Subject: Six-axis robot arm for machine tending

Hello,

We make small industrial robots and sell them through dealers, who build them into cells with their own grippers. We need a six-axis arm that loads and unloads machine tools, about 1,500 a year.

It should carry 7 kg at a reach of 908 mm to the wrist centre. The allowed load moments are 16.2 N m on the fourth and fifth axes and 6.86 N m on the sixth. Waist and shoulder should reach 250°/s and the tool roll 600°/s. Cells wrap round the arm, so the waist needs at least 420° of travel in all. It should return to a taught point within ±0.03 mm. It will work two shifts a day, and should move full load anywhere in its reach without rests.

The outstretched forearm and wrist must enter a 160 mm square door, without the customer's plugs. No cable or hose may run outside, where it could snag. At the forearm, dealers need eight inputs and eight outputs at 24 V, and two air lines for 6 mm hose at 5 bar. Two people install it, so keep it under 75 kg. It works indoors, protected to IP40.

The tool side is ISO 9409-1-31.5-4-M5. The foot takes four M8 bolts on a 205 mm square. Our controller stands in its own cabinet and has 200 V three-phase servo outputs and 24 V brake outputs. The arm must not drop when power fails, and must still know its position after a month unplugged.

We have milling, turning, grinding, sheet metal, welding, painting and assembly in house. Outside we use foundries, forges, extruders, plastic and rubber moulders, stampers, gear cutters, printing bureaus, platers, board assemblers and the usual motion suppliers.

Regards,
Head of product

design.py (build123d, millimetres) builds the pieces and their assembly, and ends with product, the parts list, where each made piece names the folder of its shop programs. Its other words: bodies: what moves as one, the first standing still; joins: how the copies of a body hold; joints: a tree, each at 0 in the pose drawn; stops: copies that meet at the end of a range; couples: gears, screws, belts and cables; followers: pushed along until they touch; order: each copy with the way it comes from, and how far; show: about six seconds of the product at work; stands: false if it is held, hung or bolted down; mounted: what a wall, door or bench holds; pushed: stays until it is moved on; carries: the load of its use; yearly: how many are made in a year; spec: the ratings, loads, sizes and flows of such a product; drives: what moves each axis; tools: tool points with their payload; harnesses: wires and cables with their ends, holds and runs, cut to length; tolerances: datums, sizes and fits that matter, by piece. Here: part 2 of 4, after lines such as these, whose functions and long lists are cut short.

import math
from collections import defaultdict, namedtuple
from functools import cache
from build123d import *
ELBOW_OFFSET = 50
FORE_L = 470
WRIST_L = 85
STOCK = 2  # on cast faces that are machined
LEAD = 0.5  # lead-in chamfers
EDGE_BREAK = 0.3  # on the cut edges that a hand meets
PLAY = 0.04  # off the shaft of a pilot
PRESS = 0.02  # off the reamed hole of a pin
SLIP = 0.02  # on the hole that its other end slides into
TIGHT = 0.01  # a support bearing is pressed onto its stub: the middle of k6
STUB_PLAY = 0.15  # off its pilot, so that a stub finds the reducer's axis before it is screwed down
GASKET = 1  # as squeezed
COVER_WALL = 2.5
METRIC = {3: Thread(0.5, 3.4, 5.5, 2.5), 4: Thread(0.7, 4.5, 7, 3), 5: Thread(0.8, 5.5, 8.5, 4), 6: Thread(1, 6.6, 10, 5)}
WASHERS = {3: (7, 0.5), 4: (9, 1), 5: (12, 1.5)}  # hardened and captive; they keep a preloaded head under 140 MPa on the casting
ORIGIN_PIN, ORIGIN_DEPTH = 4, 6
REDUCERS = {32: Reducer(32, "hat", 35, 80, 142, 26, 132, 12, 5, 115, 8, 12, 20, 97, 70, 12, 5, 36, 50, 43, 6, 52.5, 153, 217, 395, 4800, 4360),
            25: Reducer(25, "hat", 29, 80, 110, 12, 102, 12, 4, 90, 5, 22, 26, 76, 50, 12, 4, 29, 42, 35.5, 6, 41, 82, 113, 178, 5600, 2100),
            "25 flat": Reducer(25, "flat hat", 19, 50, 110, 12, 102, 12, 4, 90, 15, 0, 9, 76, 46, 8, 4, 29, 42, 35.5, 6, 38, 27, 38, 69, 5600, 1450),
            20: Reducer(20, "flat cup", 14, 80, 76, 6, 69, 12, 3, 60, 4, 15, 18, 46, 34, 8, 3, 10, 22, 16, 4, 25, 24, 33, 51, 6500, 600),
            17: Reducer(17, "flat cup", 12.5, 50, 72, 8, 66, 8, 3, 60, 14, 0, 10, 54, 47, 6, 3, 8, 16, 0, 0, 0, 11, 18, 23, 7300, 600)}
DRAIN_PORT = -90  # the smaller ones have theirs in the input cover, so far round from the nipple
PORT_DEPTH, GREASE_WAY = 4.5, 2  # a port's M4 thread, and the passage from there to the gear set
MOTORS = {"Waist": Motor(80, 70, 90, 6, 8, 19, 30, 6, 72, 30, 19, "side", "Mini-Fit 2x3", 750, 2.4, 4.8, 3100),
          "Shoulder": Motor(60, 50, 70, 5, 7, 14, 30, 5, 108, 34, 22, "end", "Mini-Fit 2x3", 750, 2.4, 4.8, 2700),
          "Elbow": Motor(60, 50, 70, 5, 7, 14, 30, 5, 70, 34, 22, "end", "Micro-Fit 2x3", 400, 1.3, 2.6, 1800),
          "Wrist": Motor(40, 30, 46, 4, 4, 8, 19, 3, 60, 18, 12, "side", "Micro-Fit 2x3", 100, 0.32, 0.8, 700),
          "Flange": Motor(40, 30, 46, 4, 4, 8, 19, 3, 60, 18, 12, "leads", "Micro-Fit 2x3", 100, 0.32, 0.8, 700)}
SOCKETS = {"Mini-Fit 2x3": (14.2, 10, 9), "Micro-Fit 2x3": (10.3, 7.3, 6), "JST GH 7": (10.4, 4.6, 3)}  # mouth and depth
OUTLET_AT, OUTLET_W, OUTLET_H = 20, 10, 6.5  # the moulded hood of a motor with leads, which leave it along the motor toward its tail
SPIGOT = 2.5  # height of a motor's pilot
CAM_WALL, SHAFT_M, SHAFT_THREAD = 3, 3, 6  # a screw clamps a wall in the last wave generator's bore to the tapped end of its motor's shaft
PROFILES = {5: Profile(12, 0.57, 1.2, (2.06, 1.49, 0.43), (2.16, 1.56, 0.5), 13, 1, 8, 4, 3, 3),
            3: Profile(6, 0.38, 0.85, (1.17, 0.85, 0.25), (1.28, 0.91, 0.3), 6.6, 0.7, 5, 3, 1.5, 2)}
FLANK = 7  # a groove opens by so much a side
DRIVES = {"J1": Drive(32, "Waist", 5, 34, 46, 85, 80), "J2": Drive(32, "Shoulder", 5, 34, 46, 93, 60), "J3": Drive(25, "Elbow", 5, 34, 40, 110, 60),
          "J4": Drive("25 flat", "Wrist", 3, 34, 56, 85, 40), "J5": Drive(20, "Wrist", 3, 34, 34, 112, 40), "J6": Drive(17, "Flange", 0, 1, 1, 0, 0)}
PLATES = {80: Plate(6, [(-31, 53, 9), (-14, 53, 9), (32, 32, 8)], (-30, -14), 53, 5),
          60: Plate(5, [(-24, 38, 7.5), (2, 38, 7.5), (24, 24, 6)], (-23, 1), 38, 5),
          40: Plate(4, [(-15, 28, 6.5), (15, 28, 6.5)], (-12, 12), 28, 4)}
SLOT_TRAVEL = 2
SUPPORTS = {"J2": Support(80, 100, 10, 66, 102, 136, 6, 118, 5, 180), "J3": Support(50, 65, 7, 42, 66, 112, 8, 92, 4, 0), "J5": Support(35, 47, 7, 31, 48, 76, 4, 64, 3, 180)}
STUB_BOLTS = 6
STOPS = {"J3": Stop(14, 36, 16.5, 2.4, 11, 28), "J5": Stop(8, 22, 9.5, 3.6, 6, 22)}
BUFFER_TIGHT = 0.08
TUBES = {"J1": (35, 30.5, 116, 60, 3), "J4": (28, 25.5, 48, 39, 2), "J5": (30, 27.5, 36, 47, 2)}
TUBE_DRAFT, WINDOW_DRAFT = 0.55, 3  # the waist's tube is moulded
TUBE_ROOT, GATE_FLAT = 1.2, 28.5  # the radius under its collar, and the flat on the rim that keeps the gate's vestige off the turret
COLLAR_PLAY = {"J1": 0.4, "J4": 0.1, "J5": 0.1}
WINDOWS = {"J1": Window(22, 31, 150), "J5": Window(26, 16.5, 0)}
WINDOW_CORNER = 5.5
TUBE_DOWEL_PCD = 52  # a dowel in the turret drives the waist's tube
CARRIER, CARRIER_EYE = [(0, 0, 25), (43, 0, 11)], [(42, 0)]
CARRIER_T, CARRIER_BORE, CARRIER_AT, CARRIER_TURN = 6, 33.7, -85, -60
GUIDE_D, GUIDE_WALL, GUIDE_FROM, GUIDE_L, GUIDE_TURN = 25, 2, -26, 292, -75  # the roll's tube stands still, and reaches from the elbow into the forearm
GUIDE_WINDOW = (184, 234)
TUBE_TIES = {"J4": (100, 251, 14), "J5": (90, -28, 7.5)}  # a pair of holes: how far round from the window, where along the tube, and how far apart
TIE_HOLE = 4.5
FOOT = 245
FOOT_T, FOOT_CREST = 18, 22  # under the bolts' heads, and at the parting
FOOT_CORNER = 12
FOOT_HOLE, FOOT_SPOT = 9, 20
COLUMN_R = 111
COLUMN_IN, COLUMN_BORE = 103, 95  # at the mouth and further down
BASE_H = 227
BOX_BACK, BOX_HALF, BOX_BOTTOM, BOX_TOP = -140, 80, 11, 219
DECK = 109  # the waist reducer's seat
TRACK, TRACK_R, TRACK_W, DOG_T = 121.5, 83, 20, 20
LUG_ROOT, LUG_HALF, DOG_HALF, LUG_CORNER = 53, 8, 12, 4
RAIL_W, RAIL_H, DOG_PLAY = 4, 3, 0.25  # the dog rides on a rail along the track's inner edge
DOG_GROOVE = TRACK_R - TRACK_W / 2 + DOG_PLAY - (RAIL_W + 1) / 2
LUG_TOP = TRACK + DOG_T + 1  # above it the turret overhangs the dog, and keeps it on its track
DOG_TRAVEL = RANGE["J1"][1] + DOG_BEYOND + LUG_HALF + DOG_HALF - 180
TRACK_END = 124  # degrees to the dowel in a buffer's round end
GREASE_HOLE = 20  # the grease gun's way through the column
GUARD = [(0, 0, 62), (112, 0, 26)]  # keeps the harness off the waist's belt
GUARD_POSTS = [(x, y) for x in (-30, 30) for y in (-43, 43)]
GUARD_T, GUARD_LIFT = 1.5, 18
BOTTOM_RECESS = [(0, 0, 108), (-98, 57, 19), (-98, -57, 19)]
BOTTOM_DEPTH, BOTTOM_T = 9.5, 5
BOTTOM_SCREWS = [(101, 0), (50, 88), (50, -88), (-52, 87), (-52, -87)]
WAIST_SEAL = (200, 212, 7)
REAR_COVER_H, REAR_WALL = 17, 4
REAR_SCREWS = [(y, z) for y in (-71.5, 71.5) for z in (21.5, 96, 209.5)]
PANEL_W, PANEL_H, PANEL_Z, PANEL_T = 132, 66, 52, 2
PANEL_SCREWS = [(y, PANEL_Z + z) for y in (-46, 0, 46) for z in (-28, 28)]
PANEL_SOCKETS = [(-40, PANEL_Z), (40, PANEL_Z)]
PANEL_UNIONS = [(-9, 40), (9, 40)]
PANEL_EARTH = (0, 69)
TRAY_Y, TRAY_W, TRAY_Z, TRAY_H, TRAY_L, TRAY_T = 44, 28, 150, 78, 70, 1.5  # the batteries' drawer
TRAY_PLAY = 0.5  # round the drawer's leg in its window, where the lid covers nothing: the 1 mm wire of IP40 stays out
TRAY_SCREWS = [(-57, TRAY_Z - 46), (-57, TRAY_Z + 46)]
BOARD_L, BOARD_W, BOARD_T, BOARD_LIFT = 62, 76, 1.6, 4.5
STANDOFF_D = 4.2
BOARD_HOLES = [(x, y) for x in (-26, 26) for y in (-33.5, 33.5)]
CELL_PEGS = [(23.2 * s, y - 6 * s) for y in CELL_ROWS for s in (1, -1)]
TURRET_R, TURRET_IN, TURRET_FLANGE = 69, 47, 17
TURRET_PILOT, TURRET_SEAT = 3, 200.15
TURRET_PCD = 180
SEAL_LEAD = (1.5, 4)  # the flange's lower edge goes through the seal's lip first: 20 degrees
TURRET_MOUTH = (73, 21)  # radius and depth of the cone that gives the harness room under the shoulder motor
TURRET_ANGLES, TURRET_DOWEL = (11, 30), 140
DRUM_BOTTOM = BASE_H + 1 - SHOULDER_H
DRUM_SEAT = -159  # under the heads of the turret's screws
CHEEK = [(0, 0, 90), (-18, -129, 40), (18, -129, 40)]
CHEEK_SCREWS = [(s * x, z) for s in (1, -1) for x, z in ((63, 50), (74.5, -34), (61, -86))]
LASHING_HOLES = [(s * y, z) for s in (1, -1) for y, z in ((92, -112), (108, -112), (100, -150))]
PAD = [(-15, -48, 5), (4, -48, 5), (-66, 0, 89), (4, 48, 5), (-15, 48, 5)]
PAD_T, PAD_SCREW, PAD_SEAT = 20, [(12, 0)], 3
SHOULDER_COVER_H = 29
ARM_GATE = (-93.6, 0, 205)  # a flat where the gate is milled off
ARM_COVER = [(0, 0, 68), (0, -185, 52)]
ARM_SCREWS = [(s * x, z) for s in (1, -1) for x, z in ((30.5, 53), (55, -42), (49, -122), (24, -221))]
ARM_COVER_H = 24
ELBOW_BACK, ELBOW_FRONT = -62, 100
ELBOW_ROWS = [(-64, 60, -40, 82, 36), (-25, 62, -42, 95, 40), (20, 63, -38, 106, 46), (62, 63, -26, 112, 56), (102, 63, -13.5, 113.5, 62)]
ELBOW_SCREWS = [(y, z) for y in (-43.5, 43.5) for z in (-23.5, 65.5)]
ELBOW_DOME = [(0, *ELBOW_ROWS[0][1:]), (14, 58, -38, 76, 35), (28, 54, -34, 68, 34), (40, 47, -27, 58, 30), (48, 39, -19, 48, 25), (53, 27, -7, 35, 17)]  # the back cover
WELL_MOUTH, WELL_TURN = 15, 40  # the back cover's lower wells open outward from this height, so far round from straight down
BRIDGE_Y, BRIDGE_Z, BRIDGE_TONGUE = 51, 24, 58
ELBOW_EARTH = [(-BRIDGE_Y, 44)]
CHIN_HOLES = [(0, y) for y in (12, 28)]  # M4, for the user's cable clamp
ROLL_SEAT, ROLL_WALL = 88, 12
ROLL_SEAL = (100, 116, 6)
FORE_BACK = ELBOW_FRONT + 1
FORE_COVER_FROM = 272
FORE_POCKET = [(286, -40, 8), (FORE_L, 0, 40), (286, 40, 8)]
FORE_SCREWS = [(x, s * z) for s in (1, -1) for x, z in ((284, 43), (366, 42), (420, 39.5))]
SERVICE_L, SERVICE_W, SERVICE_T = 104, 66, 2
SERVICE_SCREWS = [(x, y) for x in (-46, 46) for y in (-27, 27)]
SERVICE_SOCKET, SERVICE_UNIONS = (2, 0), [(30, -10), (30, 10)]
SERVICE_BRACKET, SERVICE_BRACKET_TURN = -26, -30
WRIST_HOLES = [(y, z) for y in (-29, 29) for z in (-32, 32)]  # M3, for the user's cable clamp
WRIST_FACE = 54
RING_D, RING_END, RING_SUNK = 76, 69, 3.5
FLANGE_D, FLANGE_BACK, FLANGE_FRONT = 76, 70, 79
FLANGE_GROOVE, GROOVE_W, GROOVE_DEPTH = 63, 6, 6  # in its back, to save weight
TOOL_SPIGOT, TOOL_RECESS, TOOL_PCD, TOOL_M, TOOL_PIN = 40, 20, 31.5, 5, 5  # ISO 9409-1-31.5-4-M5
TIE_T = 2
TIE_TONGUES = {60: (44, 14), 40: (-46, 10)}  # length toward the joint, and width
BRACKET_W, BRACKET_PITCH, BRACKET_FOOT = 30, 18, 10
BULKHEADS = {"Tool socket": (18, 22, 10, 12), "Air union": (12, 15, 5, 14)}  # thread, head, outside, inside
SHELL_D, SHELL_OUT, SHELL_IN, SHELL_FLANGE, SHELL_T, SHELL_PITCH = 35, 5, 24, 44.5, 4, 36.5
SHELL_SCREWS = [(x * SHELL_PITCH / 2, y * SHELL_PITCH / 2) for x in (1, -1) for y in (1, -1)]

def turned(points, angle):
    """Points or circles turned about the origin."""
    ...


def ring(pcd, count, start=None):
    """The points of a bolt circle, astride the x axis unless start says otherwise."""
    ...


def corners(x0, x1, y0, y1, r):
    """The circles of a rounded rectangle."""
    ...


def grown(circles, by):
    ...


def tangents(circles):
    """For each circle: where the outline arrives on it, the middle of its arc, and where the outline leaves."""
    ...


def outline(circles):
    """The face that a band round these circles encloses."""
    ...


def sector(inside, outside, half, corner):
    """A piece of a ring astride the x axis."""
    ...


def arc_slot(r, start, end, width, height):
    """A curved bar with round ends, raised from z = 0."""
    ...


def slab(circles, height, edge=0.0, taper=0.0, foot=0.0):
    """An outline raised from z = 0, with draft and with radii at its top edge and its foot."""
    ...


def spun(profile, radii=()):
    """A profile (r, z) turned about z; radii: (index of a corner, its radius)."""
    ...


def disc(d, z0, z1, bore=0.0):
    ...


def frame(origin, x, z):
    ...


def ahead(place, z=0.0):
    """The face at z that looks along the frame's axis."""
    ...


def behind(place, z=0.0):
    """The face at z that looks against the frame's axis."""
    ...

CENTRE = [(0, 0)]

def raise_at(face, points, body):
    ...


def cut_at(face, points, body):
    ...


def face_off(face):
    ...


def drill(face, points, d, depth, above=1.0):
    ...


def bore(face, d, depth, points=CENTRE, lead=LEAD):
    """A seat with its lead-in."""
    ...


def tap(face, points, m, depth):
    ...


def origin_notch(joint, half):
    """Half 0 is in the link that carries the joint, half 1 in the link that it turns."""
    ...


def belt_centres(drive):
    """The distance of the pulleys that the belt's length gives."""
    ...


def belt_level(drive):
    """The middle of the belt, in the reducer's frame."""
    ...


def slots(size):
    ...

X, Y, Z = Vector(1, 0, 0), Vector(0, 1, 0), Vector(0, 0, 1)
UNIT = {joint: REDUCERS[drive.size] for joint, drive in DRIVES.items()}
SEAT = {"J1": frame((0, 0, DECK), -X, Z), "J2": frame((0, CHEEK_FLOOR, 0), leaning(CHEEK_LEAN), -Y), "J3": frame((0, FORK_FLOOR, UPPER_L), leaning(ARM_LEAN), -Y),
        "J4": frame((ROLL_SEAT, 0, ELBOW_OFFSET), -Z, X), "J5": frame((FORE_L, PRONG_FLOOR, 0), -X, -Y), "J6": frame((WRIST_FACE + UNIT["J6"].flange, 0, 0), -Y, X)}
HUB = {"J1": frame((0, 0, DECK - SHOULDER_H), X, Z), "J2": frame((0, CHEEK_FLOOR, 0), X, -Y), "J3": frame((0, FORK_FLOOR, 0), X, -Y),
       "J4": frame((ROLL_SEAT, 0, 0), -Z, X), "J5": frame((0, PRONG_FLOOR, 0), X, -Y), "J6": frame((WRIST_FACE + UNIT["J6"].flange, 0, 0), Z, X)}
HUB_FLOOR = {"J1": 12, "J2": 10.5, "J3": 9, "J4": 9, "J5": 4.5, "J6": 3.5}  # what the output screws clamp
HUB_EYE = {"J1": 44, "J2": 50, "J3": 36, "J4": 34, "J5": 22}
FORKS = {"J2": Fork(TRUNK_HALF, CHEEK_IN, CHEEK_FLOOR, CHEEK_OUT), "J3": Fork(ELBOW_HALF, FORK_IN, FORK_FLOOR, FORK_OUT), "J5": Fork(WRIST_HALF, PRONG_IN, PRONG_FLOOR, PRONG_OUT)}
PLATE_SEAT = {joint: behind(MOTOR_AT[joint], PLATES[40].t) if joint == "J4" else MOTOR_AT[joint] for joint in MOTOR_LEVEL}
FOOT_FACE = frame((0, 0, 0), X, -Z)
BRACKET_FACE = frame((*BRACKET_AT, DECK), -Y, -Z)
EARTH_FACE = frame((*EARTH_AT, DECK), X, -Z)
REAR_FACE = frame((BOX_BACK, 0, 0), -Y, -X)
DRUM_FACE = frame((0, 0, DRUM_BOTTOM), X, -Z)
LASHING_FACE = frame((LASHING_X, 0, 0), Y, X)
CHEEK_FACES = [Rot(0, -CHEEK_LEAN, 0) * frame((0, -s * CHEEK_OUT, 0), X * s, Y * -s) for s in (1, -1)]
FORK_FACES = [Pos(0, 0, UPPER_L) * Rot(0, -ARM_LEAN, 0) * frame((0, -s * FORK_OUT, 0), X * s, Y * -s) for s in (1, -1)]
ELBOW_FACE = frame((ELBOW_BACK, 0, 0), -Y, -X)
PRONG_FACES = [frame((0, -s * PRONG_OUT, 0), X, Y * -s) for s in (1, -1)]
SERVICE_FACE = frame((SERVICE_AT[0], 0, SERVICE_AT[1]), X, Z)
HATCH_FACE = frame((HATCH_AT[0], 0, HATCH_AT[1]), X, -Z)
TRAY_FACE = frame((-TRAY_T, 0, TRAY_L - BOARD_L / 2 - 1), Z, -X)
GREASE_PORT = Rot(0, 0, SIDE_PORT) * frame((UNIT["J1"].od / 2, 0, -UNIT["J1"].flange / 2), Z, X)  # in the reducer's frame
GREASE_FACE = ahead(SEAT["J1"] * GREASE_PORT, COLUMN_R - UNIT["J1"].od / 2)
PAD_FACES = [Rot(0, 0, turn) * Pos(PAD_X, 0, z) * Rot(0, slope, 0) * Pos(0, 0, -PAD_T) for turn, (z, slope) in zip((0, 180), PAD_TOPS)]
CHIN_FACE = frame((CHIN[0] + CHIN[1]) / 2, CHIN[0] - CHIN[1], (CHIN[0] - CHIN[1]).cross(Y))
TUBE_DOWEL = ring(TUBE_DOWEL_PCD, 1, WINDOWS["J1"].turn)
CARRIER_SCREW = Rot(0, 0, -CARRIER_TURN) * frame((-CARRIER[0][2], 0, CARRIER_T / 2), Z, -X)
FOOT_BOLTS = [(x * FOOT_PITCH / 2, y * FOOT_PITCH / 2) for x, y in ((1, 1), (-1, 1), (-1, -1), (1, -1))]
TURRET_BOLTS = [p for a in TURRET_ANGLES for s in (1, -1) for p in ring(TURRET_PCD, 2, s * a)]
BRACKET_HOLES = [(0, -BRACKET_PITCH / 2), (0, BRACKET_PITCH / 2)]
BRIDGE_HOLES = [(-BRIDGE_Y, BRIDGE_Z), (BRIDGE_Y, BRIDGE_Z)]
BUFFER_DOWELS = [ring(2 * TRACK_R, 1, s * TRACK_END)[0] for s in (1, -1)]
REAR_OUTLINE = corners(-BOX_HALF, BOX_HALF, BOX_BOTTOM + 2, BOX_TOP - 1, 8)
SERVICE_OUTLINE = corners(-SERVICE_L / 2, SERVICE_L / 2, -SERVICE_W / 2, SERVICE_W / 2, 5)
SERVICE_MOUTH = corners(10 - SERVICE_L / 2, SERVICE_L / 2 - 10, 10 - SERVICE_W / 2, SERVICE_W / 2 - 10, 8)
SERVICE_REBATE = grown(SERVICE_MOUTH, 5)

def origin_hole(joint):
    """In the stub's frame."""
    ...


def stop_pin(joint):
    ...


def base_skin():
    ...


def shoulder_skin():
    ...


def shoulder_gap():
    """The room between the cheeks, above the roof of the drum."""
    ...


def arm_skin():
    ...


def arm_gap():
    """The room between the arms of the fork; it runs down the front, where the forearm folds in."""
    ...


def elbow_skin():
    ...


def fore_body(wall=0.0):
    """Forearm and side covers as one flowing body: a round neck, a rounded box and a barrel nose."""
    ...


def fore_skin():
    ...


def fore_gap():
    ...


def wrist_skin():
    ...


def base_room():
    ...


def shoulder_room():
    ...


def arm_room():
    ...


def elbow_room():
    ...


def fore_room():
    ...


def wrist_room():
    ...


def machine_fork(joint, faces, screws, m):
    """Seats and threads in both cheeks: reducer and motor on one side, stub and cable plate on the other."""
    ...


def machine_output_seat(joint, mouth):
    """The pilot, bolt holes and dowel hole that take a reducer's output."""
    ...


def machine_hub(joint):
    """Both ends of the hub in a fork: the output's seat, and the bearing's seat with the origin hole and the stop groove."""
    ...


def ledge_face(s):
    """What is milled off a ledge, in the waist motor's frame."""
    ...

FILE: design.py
def make_base():
    unit = UNIT["J1"]
    with BuildPart() as base:
        add(base_skin())
        add(base_room(), mode=Mode.SUBTRACT)
        face_off(FOOT_FACE)
        with BuildSketch():  # the foot's sides locate the robot
            Rectangle(FOOT + 20, FOOT + 20)
            with Locations((-FOOT / 2, 0)):
                Rectangle(FOOT / 2, 2 * BOX_HALF + 22, mode=Mode.SUBTRACT)
            with Locations(*[(-FOOT / 2 - 10, s * (BOX_HALF + 11)) for s in (1, -1)]):
                Circle(10)
            RectangleRounded(FOOT, FOOT, FOOT_CORNER, mode=Mode.SUBTRACT)
        extrude(amount=FOOT_T + 6, mode=Mode.SUBTRACT)
        drill(Pos(0, 0, FOOT_T), FOOT_BOLTS, FOOT_SPOT, 0, 5)
        drill(Pos(0, 0, FOOT_T), FOOT_BOLTS, FOOT_HOLE, FOOT_T)
        add(slab(BOTTOM_RECESS, BOTTOM_DEPTH), mode=Mode.SUBTRACT)
        tap(ahead(FOOT_FACE, -BOTTOM_DEPTH), BOTTOM_SCREWS, 4, 8.5)
        seat = behind(SEAT["J1"])
        drill(seat, CENTRE, unit.od + 3, 0, STOCK + 1)
        bore(seat, unit.body, unit.nose + 1)
        drill(seat, ring(unit.pcd, unit.bolts), unit.m, unit.nose + 1)
        for face, holes in ((BRACKET_FACE, BRACKET_HOLES), (EARTH_FACE, CENTRE)):
            drill(face, holes, 16, 0, STOCK + 1)
            drill(face, holes, 4, unit.nose + 1)
        for s in (1, -1):
            cut_at(PLATE_SEAT["J1"], CENTRE, slab(ledge_face(s), STOCK + 1))
        drill(PLATE_SEAT["J1"], slots(80), PLATES[80].m, 12)
        face_off(Pos(0, 0, BASE_H))
        bore(Pos(0, 0, BASE_H), WAIST_SEAL[1], WAIST_SEAL[2])
        drill(Pos(0, 0, TRACK), CENTRE, 2 * (TRACK_R - RAIL_W) - TRACK_W, 0, RAIL_H + 1)
        cut_at(Pos(0, 0, TRACK), CENTRE, arc_slot(TRACK_R, -TRACK_END, TRACK_END, TRACK_W, DOG_T + 4))
        drill(Pos(0, 0, TRACK), BUFFER_DOWELS, 6 - PRESS, unit.nose + 1)
        drill(GREASE_FACE, CENTRE, GREASE_HOLE, COLUMN_R - COLUMN_BORE + 2)
        origin_notch("J1", 0)
        face_off(REAR_FACE)
        tap(REAR_FACE, REAR_SCREWS, 4, 8)
    return base.part


def turret_levels():
    """The turret's bottom, floor and top, in the waist reducer's frame."""
    return UNIT["J1"].nose + 2, UNIT["J1"].out + HUB_FLOOR["J1"], BASE_H + 1 + TURRET_PILOT - DECK


def turret_skin():
    """The turret as cast; it parts at its top."""
    (bottom, _, top), r = turret_levels(), WAIST_SEAL[0] / 2 + STOCK
    return spun([(0, bottom - STOCK), (TURRET_R - 3, bottom - STOCK), (TURRET_R, top - TURRET_FLANGE), (r, top - TURRET_FLANGE), (r + 0.5, top + STOCK), (0, top + STOCK)], [(2, 3)])


def turret_room():
    """Its core, with a print at each end."""
    (bottom, floor, top), eye, mouth = turret_levels(), HUB_EYE["J1"] / 2 - 3, TURRET_IN + 19
    return spun([(0, bottom - 22), (eye - 2, bottom - 22), (eye, bottom - STOCK), (eye + 1, floor + 1.8), (TURRET_IN - 3, floor + 1.8), (TURRET_IN, top - 20),
                 (mouth, top + STOCK), (mouth - 2, top + 22), (0, top + 22)], [(4, 3), (5, 12)])


def seal_land():
    """The flange's rim from the top down, with the lead-ins for the shoulder and for the seal."""
    r, top, (inset, length) = (WAIST_SEAL[0] - PLAY) / 2, turret_levels()[2], SEAL_LEAD
    return [(r - 1, top), (r, top - 1), (r, top - TURRET_FLANGE + length), (r - inset, top - TURRET_FLANGE)]


def turret_mouth():
    top, (r, depth) = turret_levels()[2], TURRET_MOUTH
    return [(r, top), (TURRET_IN - 1, top - depth)]


def make_turret():
    unit, (bottom, floor, top), (_, _, _, collar, collar_t) = UNIT["J1"], turret_levels(), TUBES["J1"]
    r, eye = (WAIST_SEAL[0] - PLAY) / 2, HUB_EYE["J1"] / 2
    with BuildPart() as turret:
        add(turret_skin())
        add(turret_room(), mode=Mode.SUBTRACT)
        add(spun([(eye, bottom), (r - SEAL_LEAD[0], bottom), *seal_land()[::-1], *turret_mouth(), (eye, top - TURRET_MOUTH[1])]), mode=Mode.INTERSECT)
        bore(behind(Pos(), bottom), unit.out_d, unit.out - bottom)
        drill(behind(Pos(), unit.out), CENTRE, collar, collar_t)
        extrude(Pos(0, 0, bottom) * sector(LUG_ROOT, TURRET_R + 10, 180 - LUG_HALF, LUG_CORNER), amount=LUG_TOP - DECK - bottom, mode=Mode.SUBTRACT)
        drill(Pos(0, 0, floor), CENTRE, unit.out_pcd + 12, 0, 2)
        drill(Pos(0, 0, floor), ring(unit.out_pcd, unit.out_bolts), METRIC[unit.out_m].clear, HUB_FLOOR["J1"])
        drill(Pos(0, 0, floor), ring(unit.out_pcd, 1), unit.out_m - PRESS, HUB_FLOOR["J1"], 2)
        drill(Pos(0, 0, floor), TUBE_DOWEL, 3 - PRESS, HUB_FLOOR["J1"])
        drill(Pos(0, 0, top), TURRET_BOLTS, 6, TURRET_FLANGE)
        drill(Pos(0, 0, top), ring(TURRET_PCD, 1, TURRET_DOWEL), 6 - PRESS, TURRET_FLANGE)
    return turret.part


def make_shoulder():
    with BuildPart() as shoulder:
        add(shoulder_skin())
        add(shoulder_gap(), mode=Mode.SUBTRACT)
        add(shoulder_room(), mode=Mode.SUBTRACT)
        for face in (DRUM_FACE, *CHEEK_FACES):
            face_off(face)
        bore(DRUM_FACE, TURRET_SEAT, TURRET_PILOT)
        drill(DRUM_FACE, TURRET_BOLTS, METRIC[6].clear, DRUM_SEAT - DRUM_BOTTOM)
        drill(DRUM_FACE, ring(TURRET_PCD, 1, -TURRET_DOWEL), 6.02, 13)
        drill(Pos(0, 0, DRUM_SEAT), TURRET_BOLTS, 11, 0, 50)
        tap(LASHING_FACE, LASHING_HOLES, 5, 7)
        for face in PAD_FACES:
            tap(face, PAD_SCREW, 4, 8)
        origin_notch("J1", 1)
        machine_fork("J2", CHEEK_FACES, CHEEK_SCREWS, 4)
    return shoulder.part


def make_upper_arm():
    with BuildPart() as arm:
        add(arm_skin())
        add(arm_gap(), mode=Mode.SUBTRACT)
        add(arm_room(), mode=Mode.SUBTRACT)
        for face in (*FORK_FACES, frame(ARM_GATE, Y, -X)):
            face_off(face)
        machine_hub("J2")
        machine_fork("J3", FORK_FACES, ARM_SCREWS, 4)
    return arm.part


def make_elbow():
    unit = UNIT["J4"]
    front, seat = ahead(SEAT["J4"], ELBOW_FRONT - ROLL_SEAT), ahead(SEAT["J4"], -unit.flange)
    with BuildPart() as elbow:
        add(elbow_skin())
        add(elbow_room(), mode=Mode.SUBTRACT)
        face_off(ELBOW_FACE)
        face_off(front)
        machine_hub("J3")
        bore(front, ROLL_SEAL[1], ROLL_SEAL[2])
        drill(seat, CENTRE, unit.od + 2, 0, 30)
        bore(seat, unit.body, ROLL_WALL + 1)
        drill(seat, ring(unit.pcd, unit.bolts), unit.m, ROLL_WALL + 1)
        origin_notch("J4", 0)
        tap(CHIN_FACE, CHIN_HOLES, 4, 5)
        tap(ELBOW_FACE, ELBOW_SCREWS + BRIDGE_HOLES + ELBOW_EARTH, 4, 11)
        drill(PLATE_SEAT["J4"], slots(40), 13, 0, STOCK + 1)
        tap(PLATE_SEAT["J4"], slots(40), PLATES[40].m, 9)
    return elbow.part


def make_forearm():
    unit, (_, _, _, collar, collar_t) = UNIT["J4"], TUBES["J4"]
    mouth = unit.out - 4
    with BuildPart() as forearm:
        add(fore_skin())
        add(fore_gap(), mode=Mode.SUBTRACT)
        add(fore_room(), mode=Mode.SUBTRACT)
        for face in PRONG_FACES:
            cut_at(face, CENTRE, slab(corners(FORE_COVER_FROM, FORE_L + 70, -80, 80, 1), 30))
        for face in (SERVICE_FACE, HATCH_FACE):
            cut_at(face, CENTRE, slab(grown(SERVICE_OUTLINE, 5), 10))
            cut_at(ahead(face, -GASKET), CENTRE, slab(SERVICE_REBATE, 2 * GASKET))
            tap(face, SERVICE_SCREWS, 3, 7)
        face_off(behind(HUB["J4"], mouth))
        r = ROLL_SEAL[0] / 2  # the lip seal runs on this neck
        cut_at(HUB["J4"], CENTRE, spun([(r - LEAD, mouth), (80, mouth), (80, FORE_BACK - ROLL_SEAT), (r, FORE_BACK - ROLL_SEAT), (r, mouth + LEAD)]))
        machine_output_seat("J4", mouth)
        drill(behind(HUB["J4"], unit.out), CENTRE, collar, collar_t)
        drill(behind(HUB["J4"], unit.out), CENTRE, HUB_EYE["J4"], HUB_FLOOR["J4"] + 2)
        drill(ahead(HUB["J4"], unit.out + HUB_FLOOR["J4"]), CENTRE, unit.out_pcd + WASHERS[unit.out_m][0] + 1, 0, 2)
        origin_notch("J4", 1)
        machine_fork("J5", PRONG_FACES, FORE_SCREWS, 3)
    return forearm.part


def make_wrist_housing():
    unit = UNIT["J6"]
    front = ahead(SEAT["J6"], -unit.flange)
    with BuildPart() as wrist:
        add(wrist_skin())
        add(wrist_room(), mode=Mode.SUBTRACT)
        face_off(front)
        machine_hub("J5")
        bore(front, unit.body, unit.cover + 4)
        tap(front, ring(unit.pcd, unit.bolts) + WRIST_HOLES, unit.m, 10)
    return wrist.part


# ================================================================ covers: rim on z = 0; each screw sits in a tower whose foot sets the gasket's squeeze
Cover = namedtuple("Cover", "outer room screws m seat wall drilled", defaults=[COVER_WALL, False])


def crowned(rows):
    """A dome lofted up through rows of (height, half width, bottom, top, corner radius, inset)."""
    return Solid.make_loft([Pos(0, 0, z) * outline(grown(corners(-half, half, bottom, top, r), -inset)).wire() for z, half, bottom, top, r, inset in rows])


def dished(circles, height, edge, taper, screws, m, seat, wall=COVER_WALL):
    inside = grown(circles, math.tan(math.radians(taper)) - wall)
    return Cover(slab(circles, height, edge, taper), Pos(0, 0, -1) * slab(inside, height - wall + 1, edge - wall, taper), screws, m, seat, wall)


def tower(cover):
    r = METRIC[cover.m].head / 2 + cover.wall
    return spun([(0, -GASKET), (cover.m - 0.1, -GASKET), (cover.m, 0), (r, 0), (r + 1.1, 60), (0, 60)])


def tower_foot(cover):
    return spun([(0, -GASKET), (cover.m - 0.1, -GASKET), (cover.m, 0), (0, 0)])


def well(cover):
    """The room for a screw's head, and its hole unless that is drilled afterwards."""
    r, hole = METRIC[cover.m].head / 2 + 0.7, METRIC[cover.m].clear / 2
    floor = [(0, cover.seat)] if cover.drilled else [(0, -GASKET), (hole, -GASKET), (hole + 0.1, cover.seat)]
    return spun([*floor, (r, cover.seat), (r + 1, 60), (0, 60)])


def shelled(cover):
    with BuildPart() as room:
        add(cover.room)
        cut_at(Pos(), cover.screws, tower(cover))
    with BuildPart() as shell:
        add(cover.outer)
        add(room.part, mode=Mode.SUBTRACT)
        raise_at(Pos(), cover.screws, tower_foot(cover))
        cut_at(Pos(), cover.screws, well(cover))
    return shell.part


@cache
def shoulder_cover():
    return dished(CHEEK, SHOULDER_COVER_H, 20, 8, CHEEK_SCREWS, 4, 4)


@cache
def arm_cover():
    return dished(ARM_COVER, ARM_COVER_H, 21, 12, ARM_SCREWS, 4, 4)


def elbow_outline():
    _, half, bottom, top, r = ELBOW_ROWS[0]
    return corners(-half, half, bottom, top, r)


@cache
def elbow_cover():
    top = ELBOW_DOME[-1][0]
    inside = [(z - 1 - (COVER_WALL - 1) * z / top, *rest, COVER_WALL * (1 - 0.5 * z / top)) for z, *rest in ELBOW_DOME]
    return Cover(crowned([(*row, 0) for row in ELBOW_DOME]), crowned(inside), ELBOW_SCREWS, 4, 4)


def elbow_well_mouths():
    """The lower wells leave the dome at a flat angle; a notch ends each on a land instead of a feather edge."""
    r = METRIC[4].head / 2
    notch = slab([(0, 0, r), (0, -3 * r, r)], ELBOW_DOME[-1][0] - WELL_MOUTH, taper=-1)
    return [Pos(y, z, WELL_MOUTH) * Rot(0, 0, math.copysign(WELL_TURN, y)) * notch for y, z in ELBOW_SCREWS if z < 0]


@cache
def forearm_cover():
    """Cut from the forearm's own skin."""
    bodies = []
    for wall, low in ((0, 0), (COVER_WALL, -1)):
        with BuildPart() as body:
            with BuildSketch(Plane.XZ):
                start = FORE_COVER_FROM + 0.5 + wall
                Polygon((start, low), (2 * FORE_L, low), (2 * FORE_L, 30), (start + 1, 30), align=None)
            extrude(amount=80, both=True)
            add(ahead(PRONG_FACES[0], GASKET).inverse() * fore_body(wall), mode=Mode.INTERSECT)
            if wall:  # the inside corner behind the end wall
                fillet(body.faces().sort_by(Axis.X)[0].edges().sort_by(Axis.Z)[1:], wall / 2)
        bodies.append(body.part)
    return Cover(*bodies, FORE_SCREWS, 3, 3.5)


@cache
def connector_cover():
    return dished(REAR_OUTLINE, REAR_COVER_H, 6, 3, REAR_SCREWS, 4, 4, REAR_WALL)._replace(drilled=True)


def connector_windows():
    windows = [corners(3 - PANEL_W / 2, PANEL_W / 2 - 3, PANEL_Z - PANEL_H / 2 + 10, PANEL_Z + PANEL_H / 2 - 10, 4),
               corners(2 - TRAY_Y - TRAY_W, TRAY_PLAY - TRAY_Y, TRAY_Z - TRAY_H / 2 - TRAY_PLAY, TRAY_Z + TRAY_H / 2 + TRAY_PLAY, 1)]
    return [Pos(0, 0, REAR_COVER_H - REAR_WALL) * slab(window, REAR_WALL + 1, taper=-3) for window in windows]


def make_shoulder_cover():
    return shelled(shoulder_cover())


def make_arm_cover():
    return shelled(arm_cover())


def make_elbow_cover():
    with BuildPart() as cover:
        add(shelled(elbow_cover()))
        add(elbow_well_mouths(), mode=Mode.SUBTRACT)
    return cover.part


def make_forearm_cover():
    return shelled(forearm_cover())


def make_connector_cover():
    seat = connector_cover().seat
    with BuildPart() as cover:
        add(shelled(connector_cover()))
        add(connector_windows(), mode=Mode.SUBTRACT)
        drill(Pos(0, 0, REAR_COVER_H), PANEL_SCREWS + TRAY_SCREWS, 3, REAR_WALL)
        drill(Pos(0, 0, seat), REAR_SCREWS, METRIC[4].clear, seat + GASKET)
    return cover.part


def gasket(outside, width, screws, m):
    """Foam, half as thick again as its gap."""
    with BuildPart() as foam:
        with BuildSketch():
            add(outline(outside))
            add(outline(grown(outside, -width)), mode=Mode.SUBTRACT)
            with Locations(*screws):
                Circle(m + 3.4)
                Circle(m + 0.2, mode=Mode.SUBTRACT)
            add(outline(outside), mode=Mode.INTERSECT)
        extrude(amount=1.5 * GASKET)
    return foam.part


def make_shoulder_gasket():
    return gasket(grown(CHEEK, -0.3), 3.5, CHEEK_SCREWS, 4)


def make_arm_gasket():
    return gasket(grown(ARM_COVER, -0.3), 3.5, ARM_SCREWS, 4)

def make_elbow_gasket():
    return gasket(grown(elbow_outline(), -0.3), 3.5, ELBOW_SCREWS, 4)


def make_forearm_gasket():
    return gasket(grown(FORE_POCKET, 4.5), 4, FORE_SCREWS, 3)


def make_service_gasket():
    with BuildPart() as foam:
        with BuildSketch():
            add(outline(grown(SERVICE_REBATE, -0.3)))
            add(outline(grown(SERVICE_MOUTH, 0.7)), mode=Mode.SUBTRACT)
        extrude(amount=1.5 * GASKET)
    return foam.part


def make_connector_gasket():
    return gasket(grown(REAR_OUTLINE, -0.3), 5, REAR_SCREWS, 4)


# ================================================================ sheet metal
def plate(circles, t, *holes):
    """A flat piece; holes: (points, diameter)."""
    with BuildPart() as sheet:
        extrude(outline(circles), amount=t)
        for points, d in holes:
            drill(Pos(0, 0, t), points, d, t)
    return sheet.part


def make_bottom_plate():
    return plate(grown(BOTTOM_RECESS, -0.5), BOTTOM_T, (BOTTOM_SCREWS, METRIC[4].clear))


def make_connector_panel():
    edge = corners(-PANEL_W / 2, PANEL_W / 2, PANEL_Z - PANEL_H / 2, PANEL_Z + PANEL_H / 2, 4)
    return plate(edge, PANEL_T, (PANEL_SCREWS, METRIC[3].clear), ([PANEL_EARTH], METRIC[4].clear),
                 (PANEL_SOCKETS, SHELL_D + 0.6), ([(y + u, z + v) for y, z in PANEL_SOCKETS for u, v in SHELL_SCREWS], METRIC[3].clear), (PANEL_UNIONS, BULKHEADS["Air union"][0] + 0.4))


def make_service_plate():
    return plate(SERVICE_OUTLINE, SERVICE_T, (SERVICE_SCREWS, METRIC[3].clear), ([SERVICE_SOCKET], BULKHEADS["Tool socket"][0] + 0.4),
                 (SERVICE_UNIONS, BULKHEADS["Air union"][0] + 0.4), ([(SERVICE_BRACKET + x, y) for x, y in turned(BRACKET_HOLES, SERVICE_BRACKET_TURN)], METRIC[4].clear))


def make_hatch_plate():
    return plate(SERVICE_OUTLINE, SERVICE_T, (SERVICE_SCREWS, METRIC[3].clear))


def make_motor_plate(size):
    spec, motor = PLATES[size], next(m for m in MOTORS.values() if m.frame == size)
    with BuildPart() as sheet:
        with BuildSketch():
            add(outline([*[(x, -y, r) for x, y, r in spec.half], *spec.half[::-1]]))
            Circle(motor.pilot / 2 + 0.1, mode=Mode.SUBTRACT)
            with Locations(*slots(size)):
                SlotCenterToCenter(SLOT_TRAVEL, METRIC[spec.m].clear, mode=Mode.SUBTRACT)
        extrude(amount=spec.t)
        drill(Pos(0, 0, spec.t), ring(motor.pcd, 4), motor.m, spec.t)
    return sheet.part


def make_tie_plate(size):
    """A bridge over a cheek's window, with a tongue that the harness is tied to."""
    spec, (length, width) = PLATES[size], TIE_TONGUES[size]
    with BuildPart() as sheet:
        with BuildSketch():
            with Locations((spec.slots_x[0], 0)):
                SlotCenterToCenter(2 * spec.slots_y, 3 * spec.m, rotation=90)
            with Locations((spec.slots_x[0] - length / 2, 0)):
                Rectangle(abs(length), width)
            with Locations((spec.slots_x[0] - length, 0)):
                RectangleRounded(5, width + 6, 1.5)
        extrude(amount=TIE_T)
        drill(Pos(0, 0, TIE_T), slots(size)[:2], METRIC[spec.m].clear, TIE_T)
    return sheet.part


def angle_section(foot, leg, t):
    """An angle in the XZ plane: the foot lies on z = 0 toward -x, the leg stands with its back on x = 0."""
    with BuildSketch(Plane.XZ) as sketch:
        Polygon((-foot, 0), (0, 0), (0, leg), (-t, leg), (-t, t), (-foot, t), align=None)
        fillet(sketch.vertices().sort_by_distance((-t, t, 0))[0], t)
        fillet(sketch.vertices().sort_by_distance((0, 0, 0))[0], 2 * t)
    return sketch.sketch


def make_elbow_bridge():
    """A bar across the elbow's back, with a folded tongue that carries the roll's guide tube."""
    top = ELBOW_OFFSET - GUIDE_D / 2
    with BuildPart() as sheet:
        extrude(Pos(top, 0) * angle_section(top - BRIDGE_Z, BRIDGE_TONGUE, TIE_T), amount=5, both=True)
        with BuildSketch():
            with Locations((BRIDGE_Z, 0)):
                SlotCenterToCenter(2 * BRIDGE_Y, 10, rotation=90)
        extrude(amount=TIE_T)
        drill(Pos(0, 0, TIE_T), turned(BRIDGE_HOLES, -90), METRIC[4].clear, TIE_T)
    return sheet.part


def make_harness_carrier():
    """Sits on the waist's cable tube; the harness is tied under its tip."""
    with BuildPart() as arm:
        add(plate(CARRIER, CARRIER_T, (CENTRE, CARRIER_BORE), (CARRIER_EYE, CARRIER_T)))
        drill(CARRIER_SCREW, CENTRE, 3, CARRIER[0][2])
    return arm.part


def make_belt_guard():
    return plate(GUARD, GUARD_T, (GUARD_POSTS, METRIC[4].clear), (CENTRE, TUBES["J1"][0] + 2))


def make_cable_bracket(leg):
    with BuildPart() as sheet:
        extrude(Pos(BRACKET_FOOT, 0) * angle_section(BRACKET_FOOT + 6, leg, TIE_T), amount=BRACKET_W / 2, both=True)
        drill(Pos(0, 0, TIE_T), BRACKET_HOLES, METRIC[4].clear, TIE_T)
        with BuildSketch(Plane.YZ):
            with Locations((0, leg - 7)):
                SlotOverall(16, 4)
        extrude(amount=BRACKET_FOOT + 1, mode=Mode.SUBTRACT)
    return sheet.part


def make_battery_tray():
    """The lid lies under z = TRAY_T; the leg carries the board into the base."""
    lid = TRAY_SCREWS[1][1] - TRAY_Z
    with BuildPart() as sheet:
        extrude(angle_section(TRAY_W, TRAY_L, TRAY_T), amount=TRAY_H / 2, both=True)
        extrude(outline(corners(-TRAY_W, -5, -lid - 5, lid + 5, 3)), amount=TRAY_T)
        drill(Pos(0, 0, TRAY_T), [(TRAY_Y + y, z - TRAY_Z) for y, z in TRAY_SCREWS], METRIC[3].clear, TRAY_T)
        drill(TRAY_FACE, BOARD_HOLES, STANDOFF_D, TRAY_T)
    return sheet.part


def make_battery_board():
    return plate(corners(-BOARD_L / 2, BOARD_L / 2, -BOARD_W / 2, BOARD_W / 2, 2), BOARD_T, (BOARD_HOLES, 3.2), (CELL_PEGS, 2.6))


# ================================================================ end stops; the rubber is 90 Shore A; buffers and pads are renewed after a hit at speed
def dog_blank():
    with BuildPart() as blank:
        extrude(sector(LUG_ROOT + 0.5, TRACK_R + TRACK_W / 2 - DOG_PLAY, DOG_HALF, LUG_CORNER), amount=DOG_T)
    return blank.part


def make_stop_dog():
    with BuildPart() as dog:
        add(dog_blank())
        add(arc_slot(DOG_GROOVE, -2 * DOG_HALF, 2 * DOG_HALF, RAIL_W + 1, RAIL_H + 1), mode=Mode.SUBTRACT)
    return dog.part


def make_waist_buffer():
    """The dog meets its face on y = 0."""
    angle = TRACK_END - DOG_TRAVEL - DOG_HALF
    with BuildPart() as rubber:
        add(arc_slot(TRACK_R, -5, angle, TRACK_W, DOG_T))
        split(bisect_by=Plane.ZX)
        drill(Pos(0, 0, DOG_T), ring(2 * TRACK_R, 1, angle), 5.6, DOG_T)
    return rubber.part


def make_buffer(joint):
    """The stop pin lies in its hollow when it stands on the x axis. It holds the drive's peak torque unharmed, and is crushed by a harder hit."""
    stop, r = STOPS[joint], SUPPORTS[joint].pcd / 2
    with BuildPart() as block:
        add(arc_slot(r, -10, stop.buffer, stop.pin + 1 + BUFFER_TIGHT, stop.seat))
        split(bisect_by=Plane.ZX.offset(stop.pin / 4))
        drill(Pos(0, 0, stop.seat), [(r, 0)], stop.pin, stop.seat)
    return block.part


def make_shoulder_pad():
    with BuildPart() as rubber:
        add(slab(PAD, PAD_T, 2, 3))
        drill(Pos(0, 0, PAD_T), PAD_SCREW, METRIC[4].clear, PAD_T)
        drill(Pos(0, 0, PAD_T), PAD_SCREW, WASHERS[4][0] + 1, PAD_T - PAD_SEAT)
    return rubber.part


# ================================================================ turned pieces
def stub_profile(joint):
    """Its flange sits on z = 0; pilot, shoulder and bearing seat reach down."""
    fork, s = FORKS[joint], SUPPORTS[joint]
    cheek, step, r, p, b = fork.inner - fork.floor, fork.hub - fork.floor, (s.d + TIGHT) / 2, (s.pilot - STUB_PLAY) / 2, s.bore / 2
    end = step - s.width
    return [(b + 1, end), (r - LEAD, end), (r, end + LEAD), (r, step), (r + 2, step), (r + 2, cheek), (p - LEAD, cheek), (p, cheek + LEAD), (p, 0),
            (s.flange / 2, 0), (s.flange / 2, s.t), (b + 2, s.t), (b, s.t - 2), (b, end + 1)]


def make_stub(joint):
    s = SUPPORTS[joint]
    with BuildPart() as stub:
        add(spun(stub_profile(joint)))
        drill(Pos(0, 0, s.t), ring(s.pcd, STUB_BOLTS), METRIC[s.m].clear, s.t)
        drill(Pos(0, 0, s.t), origin_hole(joint), ORIGIN_PIN + 1, s.t)
        if joint in STOPS:
            drill(Pos(0, 0, s.t), stop_pin(joint), STOPS[joint].pin - PRESS, s.t)
    return stub.part


def tube_profile(joint):
    outside, inside, length, collar, t = TUBES[joint]
    r, b, c, less = outside / 2, inside / 2, (collar - COLLAR_PLAY[joint]) / 2, length * math.tan(math.radians(TUBE_DRAFT)) * (joint == "J1")
    return [(b - less + LEAD, -length), (r - less, -length), (r, 0), (c, 0), (c, t), (b + 1.5, t), (b, t - 1.5), (b - less, LEAD - length)]


def tube_window(joint):
    """The window's outline, open at the tube's end; x runs up the tube."""
    (width, height, _), r = WINDOWS[joint], WINDOW_CORNER
    y, flare = width / 2 - r, height * math.tan(math.radians(WINDOW_DRAFT)) * (joint == "J1")
    return [(-r, -y - flare, r), (height - r, -y, r), (height - r, y, r), (-r, y + flare, r)]


def tube_holes(joint):
    """Face, points and size of the holes in a tube's wall: for the carrier's screw at the waist, else for a cable tie."""
    if joint == "J1":
        return frame((-TUBES[joint][0] / 2, 0, CARRIER_AT + CARRIER_T / 2), Z, -X), CENTRE, 3.1
    (turn, at, pitch), d = TUBE_TIES[joint], GUIDE_D if joint == "J4" else TUBES[joint][0]
    return Rot(0, 0, turn) * frame((d / 2, 0, at), Z, X), ring(pitch, 2, 0), TIE_HOLE


def tube_blank(joint):
    outside, _, length, _, t = TUBES[joint]
    with BuildPart() as tube:
        add(spun(tube_profile(joint), [(2, TUBE_ROOT)] * (joint == "J1")))
        if joint in WINDOWS:
            cut_at(frame((0, 0, -length), Z, X), CENTRE, slab(tube_window(joint), outside))
        if joint == "J1":
            drill(Pos(0, 0, t), ring(TUBE_DOWEL_PCD, 1, 0), 3.1, t)
            split(bisect_by=Plane.YZ.offset(-GATE_FLAT))
    return tube.part


def make_cable_tube(joint):
    with BuildPart() as tube:
        add(tube_blank(joint))
        if joint in WINDOWS:
            drill(*tube_holes(joint), TUBES[joint][0] / 2)
    return tube.part


def make_guide_tube():
    """Welded to the elbow bridge; the roll's cable tube is its bush."""
    with BuildPart() as tube:
        add(disc(GUIDE_D, 0, GUIDE_L, GUIDE_D - 2 * GUIDE_WALL))
        with Locations((GUIDE_D / 2, 0, sum(GUIDE_WINDOW) / 2)):
            Box(GUIDE_D, 2 * GUIDE_D, GUIDE_WINDOW[1] - GUIDE_WINDOW[0], mode=Mode.SUBTRACT)
        drill(*tube_holes("J4"), GUIDE_D / 2)
    return tube.part


def tip_radius(pitch, teeth):
    return pitch * teeth / math.tau - PROFILES[pitch].land


def tooth_space(pitch, teeth):
    """The circles of the groove on the x axis: a tip radius, the root, and the other tip radius."""
    (depth, root, tip), r, flank = PROFILES[pitch].groove, tip_radius(pitch, teeth), math.radians(FLANK)
    centre = r - depth + root
    angle = math.degrees(flank + math.asin((root + tip - centre * math.sin(flank)) / (r - tip)))
    return [*turned([(r - tip, 0, tip)], -angle), (centre, 0, -root), *turned([(r - tip, 0, tip)], angle)]


def toothed(pitch, teeth):
    arcs = tangents([circle for k in range(teeth) for circle in turned(tooth_space(pitch, teeth), 360 * k / teeth)])
    return Face(Wire([edge for k, arc in enumerate(arcs) for edge in (Edge.make_line(arcs[k - 1][2], arc[0]), Edge.make_three_point_arc(*arc))]))


def make_reducer_pulley(joint):
    """Its face toward the reducer is on z = 0."""
    drive, unit = DRIVES[joint], UNIT[joint]
    spec = PROFILES[drive.pitch]
    top = Pos(0, 0, spec.face)
    with BuildPart() as pulley:
        extrude(toothed(drive.pitch, drive.teeth), amount=spec.face)
        bore(behind(Pos()), unit.hub, spec.seat, lead=0.3)
        drill(top, CENTRE, unit.hub_pcd + 7, spec.face - spec.seat - spec.web)
        drill(top, CENTRE, unit.bore, spec.face)
        drill(top, ring(unit.hub_pcd, unit.hub_bolts), METRIC[3].clear, spec.face - spec.seat)
    return pulley.part


def ring_profile():
    unit, height = UNIT["J6"], RING_END - WRIST_FACE
    r, pilot, eye = RING_D / 2, unit.od / 2 + 0.05, unit.out_d / 2 + 0.5
    return [(pilot, 0.3), (r, 0.3), (r, height - 1), (r - 1, height), (eye, height), (eye, unit.flange), (pilot, unit.flange)]


def make_wrist_ring():
    unit = UNIT["J6"]
    with BuildPart() as cap:
        add(spun(ring_profile()))
        with Locations((0, 0, RING_END - WRIST_FACE)):
            with Locations(*ring(unit.pcd, unit.bolts)):
                CounterBoreHole(METRIC[unit.m].clear / 2, 3, RING_SUNK)
        origin_notch("J6", 0)
    return cap.part


def flange_levels():
    """The tool flange's back, front and face, in the frame of the last reducer."""
    return [x - WRIST_FACE - UNIT["J6"].flange for x in (FLANGE_BACK, FLANGE_FRONT, WRIST_L)]


def make_tool_flange():
    unit, (back, front, face), r, s = UNIT["J6"], flange_levels(), FLANGE_D / 2, TOOL_SPIGOT / 2
    with BuildPart() as flange:
        add(spun([(0, back), (r - EDGE_BREAK, back), (r, back + EDGE_BREAK), (r, front - 1), (r - 1, front), (s, front), (s, face - LEAD), (s - LEAD, face), (0, face)]))
        bore(behind(Pos(), back), unit.out_d, unit.out - back, lead=0.3)
        add(disc(FLANGE_GROOVE + GROOVE_W, back, back + GROOVE_DEPTH, FLANGE_GROOVE - GROOVE_W), mode=Mode.SUBTRACT)
        bore(Pos(0, 0, face), TOOL_RECESS, 6)
        origin_notch("J6", 1)
        tap(Pos(0, 0, face), ring(TOOL_PCD, 4), TOOL_M, 8)
        drill(Pos(0, 0, face), ring(TOOL_PCD, 1, 0), TOOL_PIN, 7)
        drill(Pos(0, 0, front), ring(unit.out_pcd, 1), unit.out_m - PRESS, front - unit.out)
        with Locations((0, 0, front)):
            with Locations(*ring(unit.out_pcd, unit.out_bolts)):
                CounterBoreHole(METRIC[unit.out_m].clear / 2, 3, front - unit.out - HUB_FLOOR["J6"])
    return flange.part


# ================================================================ bought units
# A hat's flexspline is fixed and its circular spline turns; a cup's circular spline is part of the housing and its flexspline turns.
def reducer_inside(size):
    """The flexspline's radius, where it begins and ends, and where the bearing's inner race begins."""
    unit = REDUCERS[size]
    r, high = 1.27 * unit.size, unit.out - (11 if "cup" in unit.form else 2 * unit.out_m + 1)
    low = high - unit.length
    return r, low, high, low + 1.1 if "hat" in unit.form else low + 6 if unit.out_d > 2 * r else high


def cover_holes(size):
    """The M4 screw holes in a reducer's input cover, as (points, depth): for the belt guard, or for the motor."""
    return [(GUARD_POSTS, 7)] * (size == 32) if REDUCERS[size].nipple else [(ring(MOTORS["Flange"].pcd, 4), 8)]


def grease_ports(size):
    """The two ports of a belt-driven reducer: grease goes in at one while the other stands open."""
    unit = REDUCERS[size]
    first = behind(Pos(), -unit.flange - unit.cover) * Pos(-unit.nipple, 0)
    return [first, GREASE_PORT if size == 32 else Rot(0, 0, DRAIN_PORT) * first] if unit.nipple else []


def make_reducer_housing(size):
    """Outer race of the crossed roller bearing, with the input cover."""
    unit, (spline, low, _, start) = REDUCERS[size], reducer_inside(size)
    back, r, race, eye = -unit.flange - unit.cover, (unit.body - PLAY) / 2, unit.out_d / 2 + 0.05, unit.hub / 2 + 0.05
    nose = [(r, 0), (r, unit.nose - LEAD), (r - LEAD, unit.nose)] if unit.nose else []
    ledge = start + math.copysign(0.3, spline - race)
    room = [(race, low)] if "hat" in unit.form else [(race, ledge), (spline + 0.1, ledge), (spline + 0.1, low)]
    with BuildPart() as case:
        add(spun([(eye, back), (r - LEAD, back), (r, back + LEAD), (r, -unit.flange), (unit.od / 2, -unit.flange), (unit.od / 2, 0), *nose, (race, unit.nose), *room, (eye, low)]))
        drill(Pos(), ring(unit.pcd, unit.bolts), METRIC[unit.m].clear, unit.flange)
        for points, depth in cover_holes(size):
            drill(behind(Pos(), back), points, 4, depth)
        for port in grease_ports(size):
            drill(port, CENTRE, 4, PORT_DEPTH)
            if port is GREASE_PORT:
                drill(port, CENTRE, GREASE_WAY, unit.od / 2 - spline)
            elif "hat" in unit.form:  # through the cover, and by a groove in its inner face under the flexspline's brim
                drill(port, CENTRE, GREASE_WAY, low - back)
                cut_at(ahead(port, back - low), CENTRE, slab([(x, 0, GREASE_WAY / 2) for x in (0, unit.nipple - spline + 2 * GREASE_WAY)], GREASE_WAY))
        if not unit.hub_bolts:
            drill(behind(Pos(), back), CENTRE, MOTORS["Flange"].pilot + PLAY, SPIGOT + 0.5)
    return case.part


def make_flexspline(size):
    unit, (r, low, high, _) = REDUCERS[size], reducer_inside(size)
    brim, boss = unit.out_d / 2 + 0.05, unit.bore / 2 + 4
    if "cup" in unit.form:
        return spun([(r - 0.7, low + 0.3), (r, low + 0.3), (r, high), (boss, high), (boss, high - 0.8), (r - 0.7, high - 0.8)])
    return spun([(r - 0.7, low), (brim, low), (brim, low + 0.8), (r, low + 0.8), (r, high - 0.5), (r - 0.7, high - 0.5)])


def make_reducer_output(size):
    """Inner race and output flange."""
    unit, (r, _, high, start) = REDUCERS[size], reducer_inside(size)
    edge, eye = (unit.out_d - PLAY) / 2, unit.bore / 2 + 3.05
    skirt = [(r + 0.1, high), (r + 0.1, start)] if start < high else []
    with BuildPart() as output:
        add(spun([(edge, start), (edge, unit.out - LEAD), (edge - LEAD, unit.out), (eye, unit.out), (eye, high), *skirt]))
        drill(Pos(0, 0, unit.out), ring(unit.out_pcd, unit.out_bolts), unit.out_m, 2 * unit.out_m)
        drill(Pos(0, 0, unit.out), ring(unit.out_pcd, 1), unit.out_m + SLIP, unit.out_m + 2)
    return output.part


def pulley_face(joint):
    """Where the reducer's pulley begins."""
    return belt_level(DRIVES[joint]) + PROFILES[DRIVES[joint].pitch].face / 2


def make_wave_generator(joint):
    """The hollow input shaft with its cam and thin ball bearing."""
    unit, (r, low, high, _) = UNIT[joint], reducer_inside(DRIVES[joint].size)
    end = pulley_face(joint) - PROFILES[DRIVES[joint].pitch].seat if unit.hub_bolts else 4 - unit.flange - unit.cover
    b, hub = unit.bore / 2, (unit.hub - PLAY) / 2
    back, front = (low + 0.5, low + 0.5 + r / 4) if "cup" in unit.form else (high - 0.5 - r / 3, high - 0.5)
    neck = [(b + 3.8, front), (b + 3.8, high - 0.5)] if "cup" in unit.form else []
    with BuildPart() as shaft:
        add(spun([(b, end), (hub, end), (hub, back), (r - 0.8, back), (r - 0.8, front), *neck, (b + 3, high - 0.5), (b + 3, unit.out - 1), (b, unit.out - 1)]))
        if unit.hub_bolts:
            drill(behind(Pos(), end), ring(unit.hub_pcd, unit.hub_bolts), 3, 6.5)
        else:
            tip = MOTORS["Flange"].reach - unit.flange - unit.cover
            add(keyway(MOTORS["Flange"], end, tip), mode=Mode.SUBTRACT)
            add(disc(unit.bore, tip, tip + CAM_WALL, METRIC[SHAFT_M].clear))
    return shaft.part


def keyway(motor, z0, z1, spare=0.2):
    """The key of a motor's shaft; with room over it, the hub's keyway."""
    return Solid.make_box(motor.shaft / 2 + 0.4 * motor.key + spare, motor.key, z1 - z0, Plane((0, -motor.key / 2, z0)))


def motor_section(motor):
    """Square, with the corners taken off for the screws."""
    with BuildSketch() as sketch:
        Rectangle(motor.frame, motor.frame)
        Circle(0.54 * motor.frame, mode=Mode.INTERSECT)
        with Locations(*ring(motor.pcd, 4)):
            Circle(METRIC[motor.m].head / 2 + 0.5, mode=Mode.SUBTRACT)
    return sketch.sketch


def motor_sockets(motor):
    """The mouths of the power and the encoder socket."""
    if motor.sockets == "end":
        return [frame((0, y, -motor.stator - motor.brake - motor.encoder), X, -Z) for y in (-7, 7)]
    return [frame((motor.frame / 2, 0, 10 - motor.stator + z), Y, X) for z in (5, -5)]


def motor_outlet(motor):
    return frame(((motor.frame + OUTLET_H) / 2, 0, -OUTLET_AT), Y, -Z)


def make_motor_stator(motor):
    with BuildPart() as case:
        with BuildSketch():
            Rectangle(motor.frame, motor.frame)
            Circle(motor.pcd / 2 + 4, mode=Mode.INTERSECT)
        extrude(amount=-motor.flange)
        extrude(motor_section(motor), amount=-motor.stator)
        add(disc(motor.pilot, 0, SPIGOT))
        drill(Pos(), ring(motor.pcd, 4), METRIC[motor.m].clear, motor.flange)
        drill(Pos(0, 0, SPIGOT), CENTRE, motor.shaft + 0.06, motor.stator + SPIGOT)
        add(disc(motor.frame / 2 + 1, 8 - motor.stator, -10), mode=Mode.SUBTRACT)
        if motor.sockets == "side":
            cut_sockets(motor)
        if motor.sockets == "leads":
            with Locations(ahead(motor_outlet(motor), -OUTLET_W / 2)):
                Box(OUTLET_W, OUTLET_H, OUTLET_W)
    return case.part


def cut_sockets(motor):
    for mouth, plug in zip(motor_sockets(motor), (motor.plug, "JST GH 7")):
        with Locations(mouth):
            Box(*SOCKETS[plug][:2], 2 * SOCKETS[plug][2], mode=Mode.SUBTRACT)


def make_motor_rotor(motor):
    """Shaft and key, magnets, brake disc and code disc."""
    brake_end = -motor.stator - motor.brake
    with BuildPart() as rotor:
        add(disc(motor.shaft, brake_end - 4, motor.reach))
        chamfer(rotor.edges().sort_by(Axis.Z)[-1], LEAD)
        add(keyway(motor, SPIGOT + 1, motor.reach - 3, 0))
        add(disc(motor.frame / 2, 8.5 - motor.stator, -10.5))
        add(disc(0.7 * motor.frame, -motor.stator - 3.3, -motor.stator - 0.3))
        add(disc(0.5 * motor.frame, brake_end - 4, brake_end - 2.5))
        if motor is MOTORS["Flange"]:
            drill(Pos(0, 0, motor.reach), CENTRE, SHAFT_M, SHAFT_THREAD)
    return rotor.part


def make_motor_brake(motor):
    with BuildPart() as brake:
        extrude(Pos(0, 0, -motor.stator) * motor_section(motor), amount=-motor.brake)
        drill(Pos(0, 0, -motor.stator), CENTRE, 0.7 * motor.frame + 2, 3.6)
        drill(Pos(0, 0, -motor.stator), CENTRE, motor.shaft + 2, motor.brake)
    return brake.part


def make_motor_encoder(motor):
    top = -motor.stator - motor.brake
    with BuildPart() as encoder:
        add(disc(min(motor.frame - 3, 60), top - motor.encoder, top))
        fillet(encoder.edges().sort_by(Axis.Z)[0], 3)
        drill(Pos(0, 0, top), CENTRE, 0.5 * motor.frame + 4, 6)
        if motor.sockets == "end":
            cut_sockets(motor)
    return encoder.part


def pulley_hub(motor):
    return motor.shaft + 4 * PROFILES[5 if motor.frame > 40 else 3].set_screw


def make_motor_pulley(joint):
    """The belt's middle is on z = 0, the hub below."""
    drive = DRIVES[joint]
    spec, motor = PROFILES[drive.pitch], MOTORS[drive.motor]
    edge = spec.face / 2 + spec.rim
    with BuildPart() as pulley:
        extrude(toothed(drive.pitch, drive.motor_teeth), amount=spec.face / 2, both=True)
        for z in (-edge, spec.face / 2):
            add(disc(2 * tip_radius(drive.pitch, drive.motor_teeth) + 4, z, z + spec.rim))
        add(disc(pulley_hub(motor), -edge - spec.hub, -edge))
        drill(Pos(0, 0, edge), CENTRE, motor.shaft, 2 * edge + spec.hub)
        add(keyway(motor, -edge - spec.hub, edge), mode=Mode.SUBTRACT)
        drill(set_screw_at(joint), CENTRE, spec.set_screw, 0, pulley_hub(motor) / 2)
    return pulley.part


def set_screw_at(joint):
    """On top of the key, in the motor pulley's frame."""
    spec, motor = PROFILES[DRIVES[joint].pitch], MOTORS[DRIVES[joint].motor]
    return frame((motor.shaft / 2 + 0.4 * motor.key, 0, -spec.face / 2 - spec.rim - spec.hub / 2), Z, X)


def make_belt(joint):
    """Round the reducer's pulley at the origin and the motor's on the x axis."""
    drive = DRIVES[joint]
    spec, c = PROFILES[drive.pitch], belt_centres(drive)
    r1, r2 = drive.pitch * drive.teeth / math.tau, drive.pitch * drive.motor_teeth / math.tau
    a = math.asin((r1 - r2) / c)
    wrap, run = r1 * (math.pi / 2 + a), c * math.cos(a)

    def point(s, depth):
        """So far along the loop from the far side of the reducer's pulley, and so far inside the pitch line."""
        length = drive.pitch * drive.belt_teeth
        s = (s + length / 2) % length - length / 2
        way, s = math.copysign(1, s), abs(s)
        if s > wrap + run:
            t = (length / 2 - s) / r2
            return c + (r2 - depth) * math.cos(t), way * (r2 - depth) * math.sin(t)
        t, on = math.pi - min(s, wrap) / r1, max(s - wrap, 0)
        return (r1 - depth) * math.cos(t) + on * math.cos(a), way * ((r1 - depth) * math.sin(t) - on * math.sin(a))

    height, crown, foot = spec.tooth
    half = math.sqrt((crown + foot) ** 2 - (height - crown - foot) ** 2)
    flank = [(half, 0), (half - foot * math.sqrt(0.5), foot - foot * math.sqrt(0.5)), (half * crown / (crown + foot), foot * height / (crown + foot))]
    tooth = [*[(-s, h) for s, h in flank], (0, height), *flank[::-1]]
    teeth = [[point(k * drive.pitch + s, spec.land + h) for s, h in tooth] for k in range(drive.belt_teeth)]
    inside = Wire([edge for k, p in enumerate(teeth) for edge in (Edge.make_line(teeth[k - 1][-1], p[0]), *[Edge.make_three_point_arc(*p[n:n + 3]) for n in (0, 2, 4)])])
    with BuildPart() as belt:
        back = outline([(0, 0, r1 + spec.back), (c, 0, r2 + spec.back)]).wire()
        extrude(Pos(0, 0, -spec.width / 2) * Face(back, [inside]), amount=spec.width, dir=Z)
    return belt.part


def make_bearing_ring(joint, outer):
    s = SUPPORTS[joint]
    middle = (s.d + s.od) / 2
    return disc(s.od, 0, s.width, middle + 0.06) if outer else disc(middle, 0, s.width, s.d)


def make_lip_seal(d, od, width):
    """As moulded: the lip and the rim are squeezed when fitted."""
    r, edge = d / 2 - 0.4, od / 2 + 0.2
    return spun([(edge - 1.5, 0), (edge, 0), (edge, width), (r + 1, width), (r, 1.5), (r + 1, 0.5), (r + 2, 1.5), (r + 2.5, width - 1.5), (edge - 1.5, width - 1.5)])


def hex_socket(top, key, depth):
    with BuildSketch(Plane.XY.offset(top)) as socket:
        RegularPolygon(key / 2, 6, major_radius=False)
    extrude(socket.sketch, amount=-depth, mode=Mode.SUBTRACT)


def make_screw(m, length):
    r, head = m / 2, METRIC[m].head / 2
    with BuildPart() as screw:
        add(spun([(0, -length), (r, -length), (r, 0), (head, 0), (head, 0.9 * m), (0.9 * head, m), (0, m)]))
        hex_socket(m, METRIC[m].key, 0.55 * m)
    return screw.part


def make_washer_screw(m, length):
    """Its washer's underside is on z = 0."""
    d, t = WASHERS[m]
    with BuildPart() as screw:
        add(Pos(0, 0, t) * make_screw(m, length))
        add(disc(d, 0, t))
    return screw.part
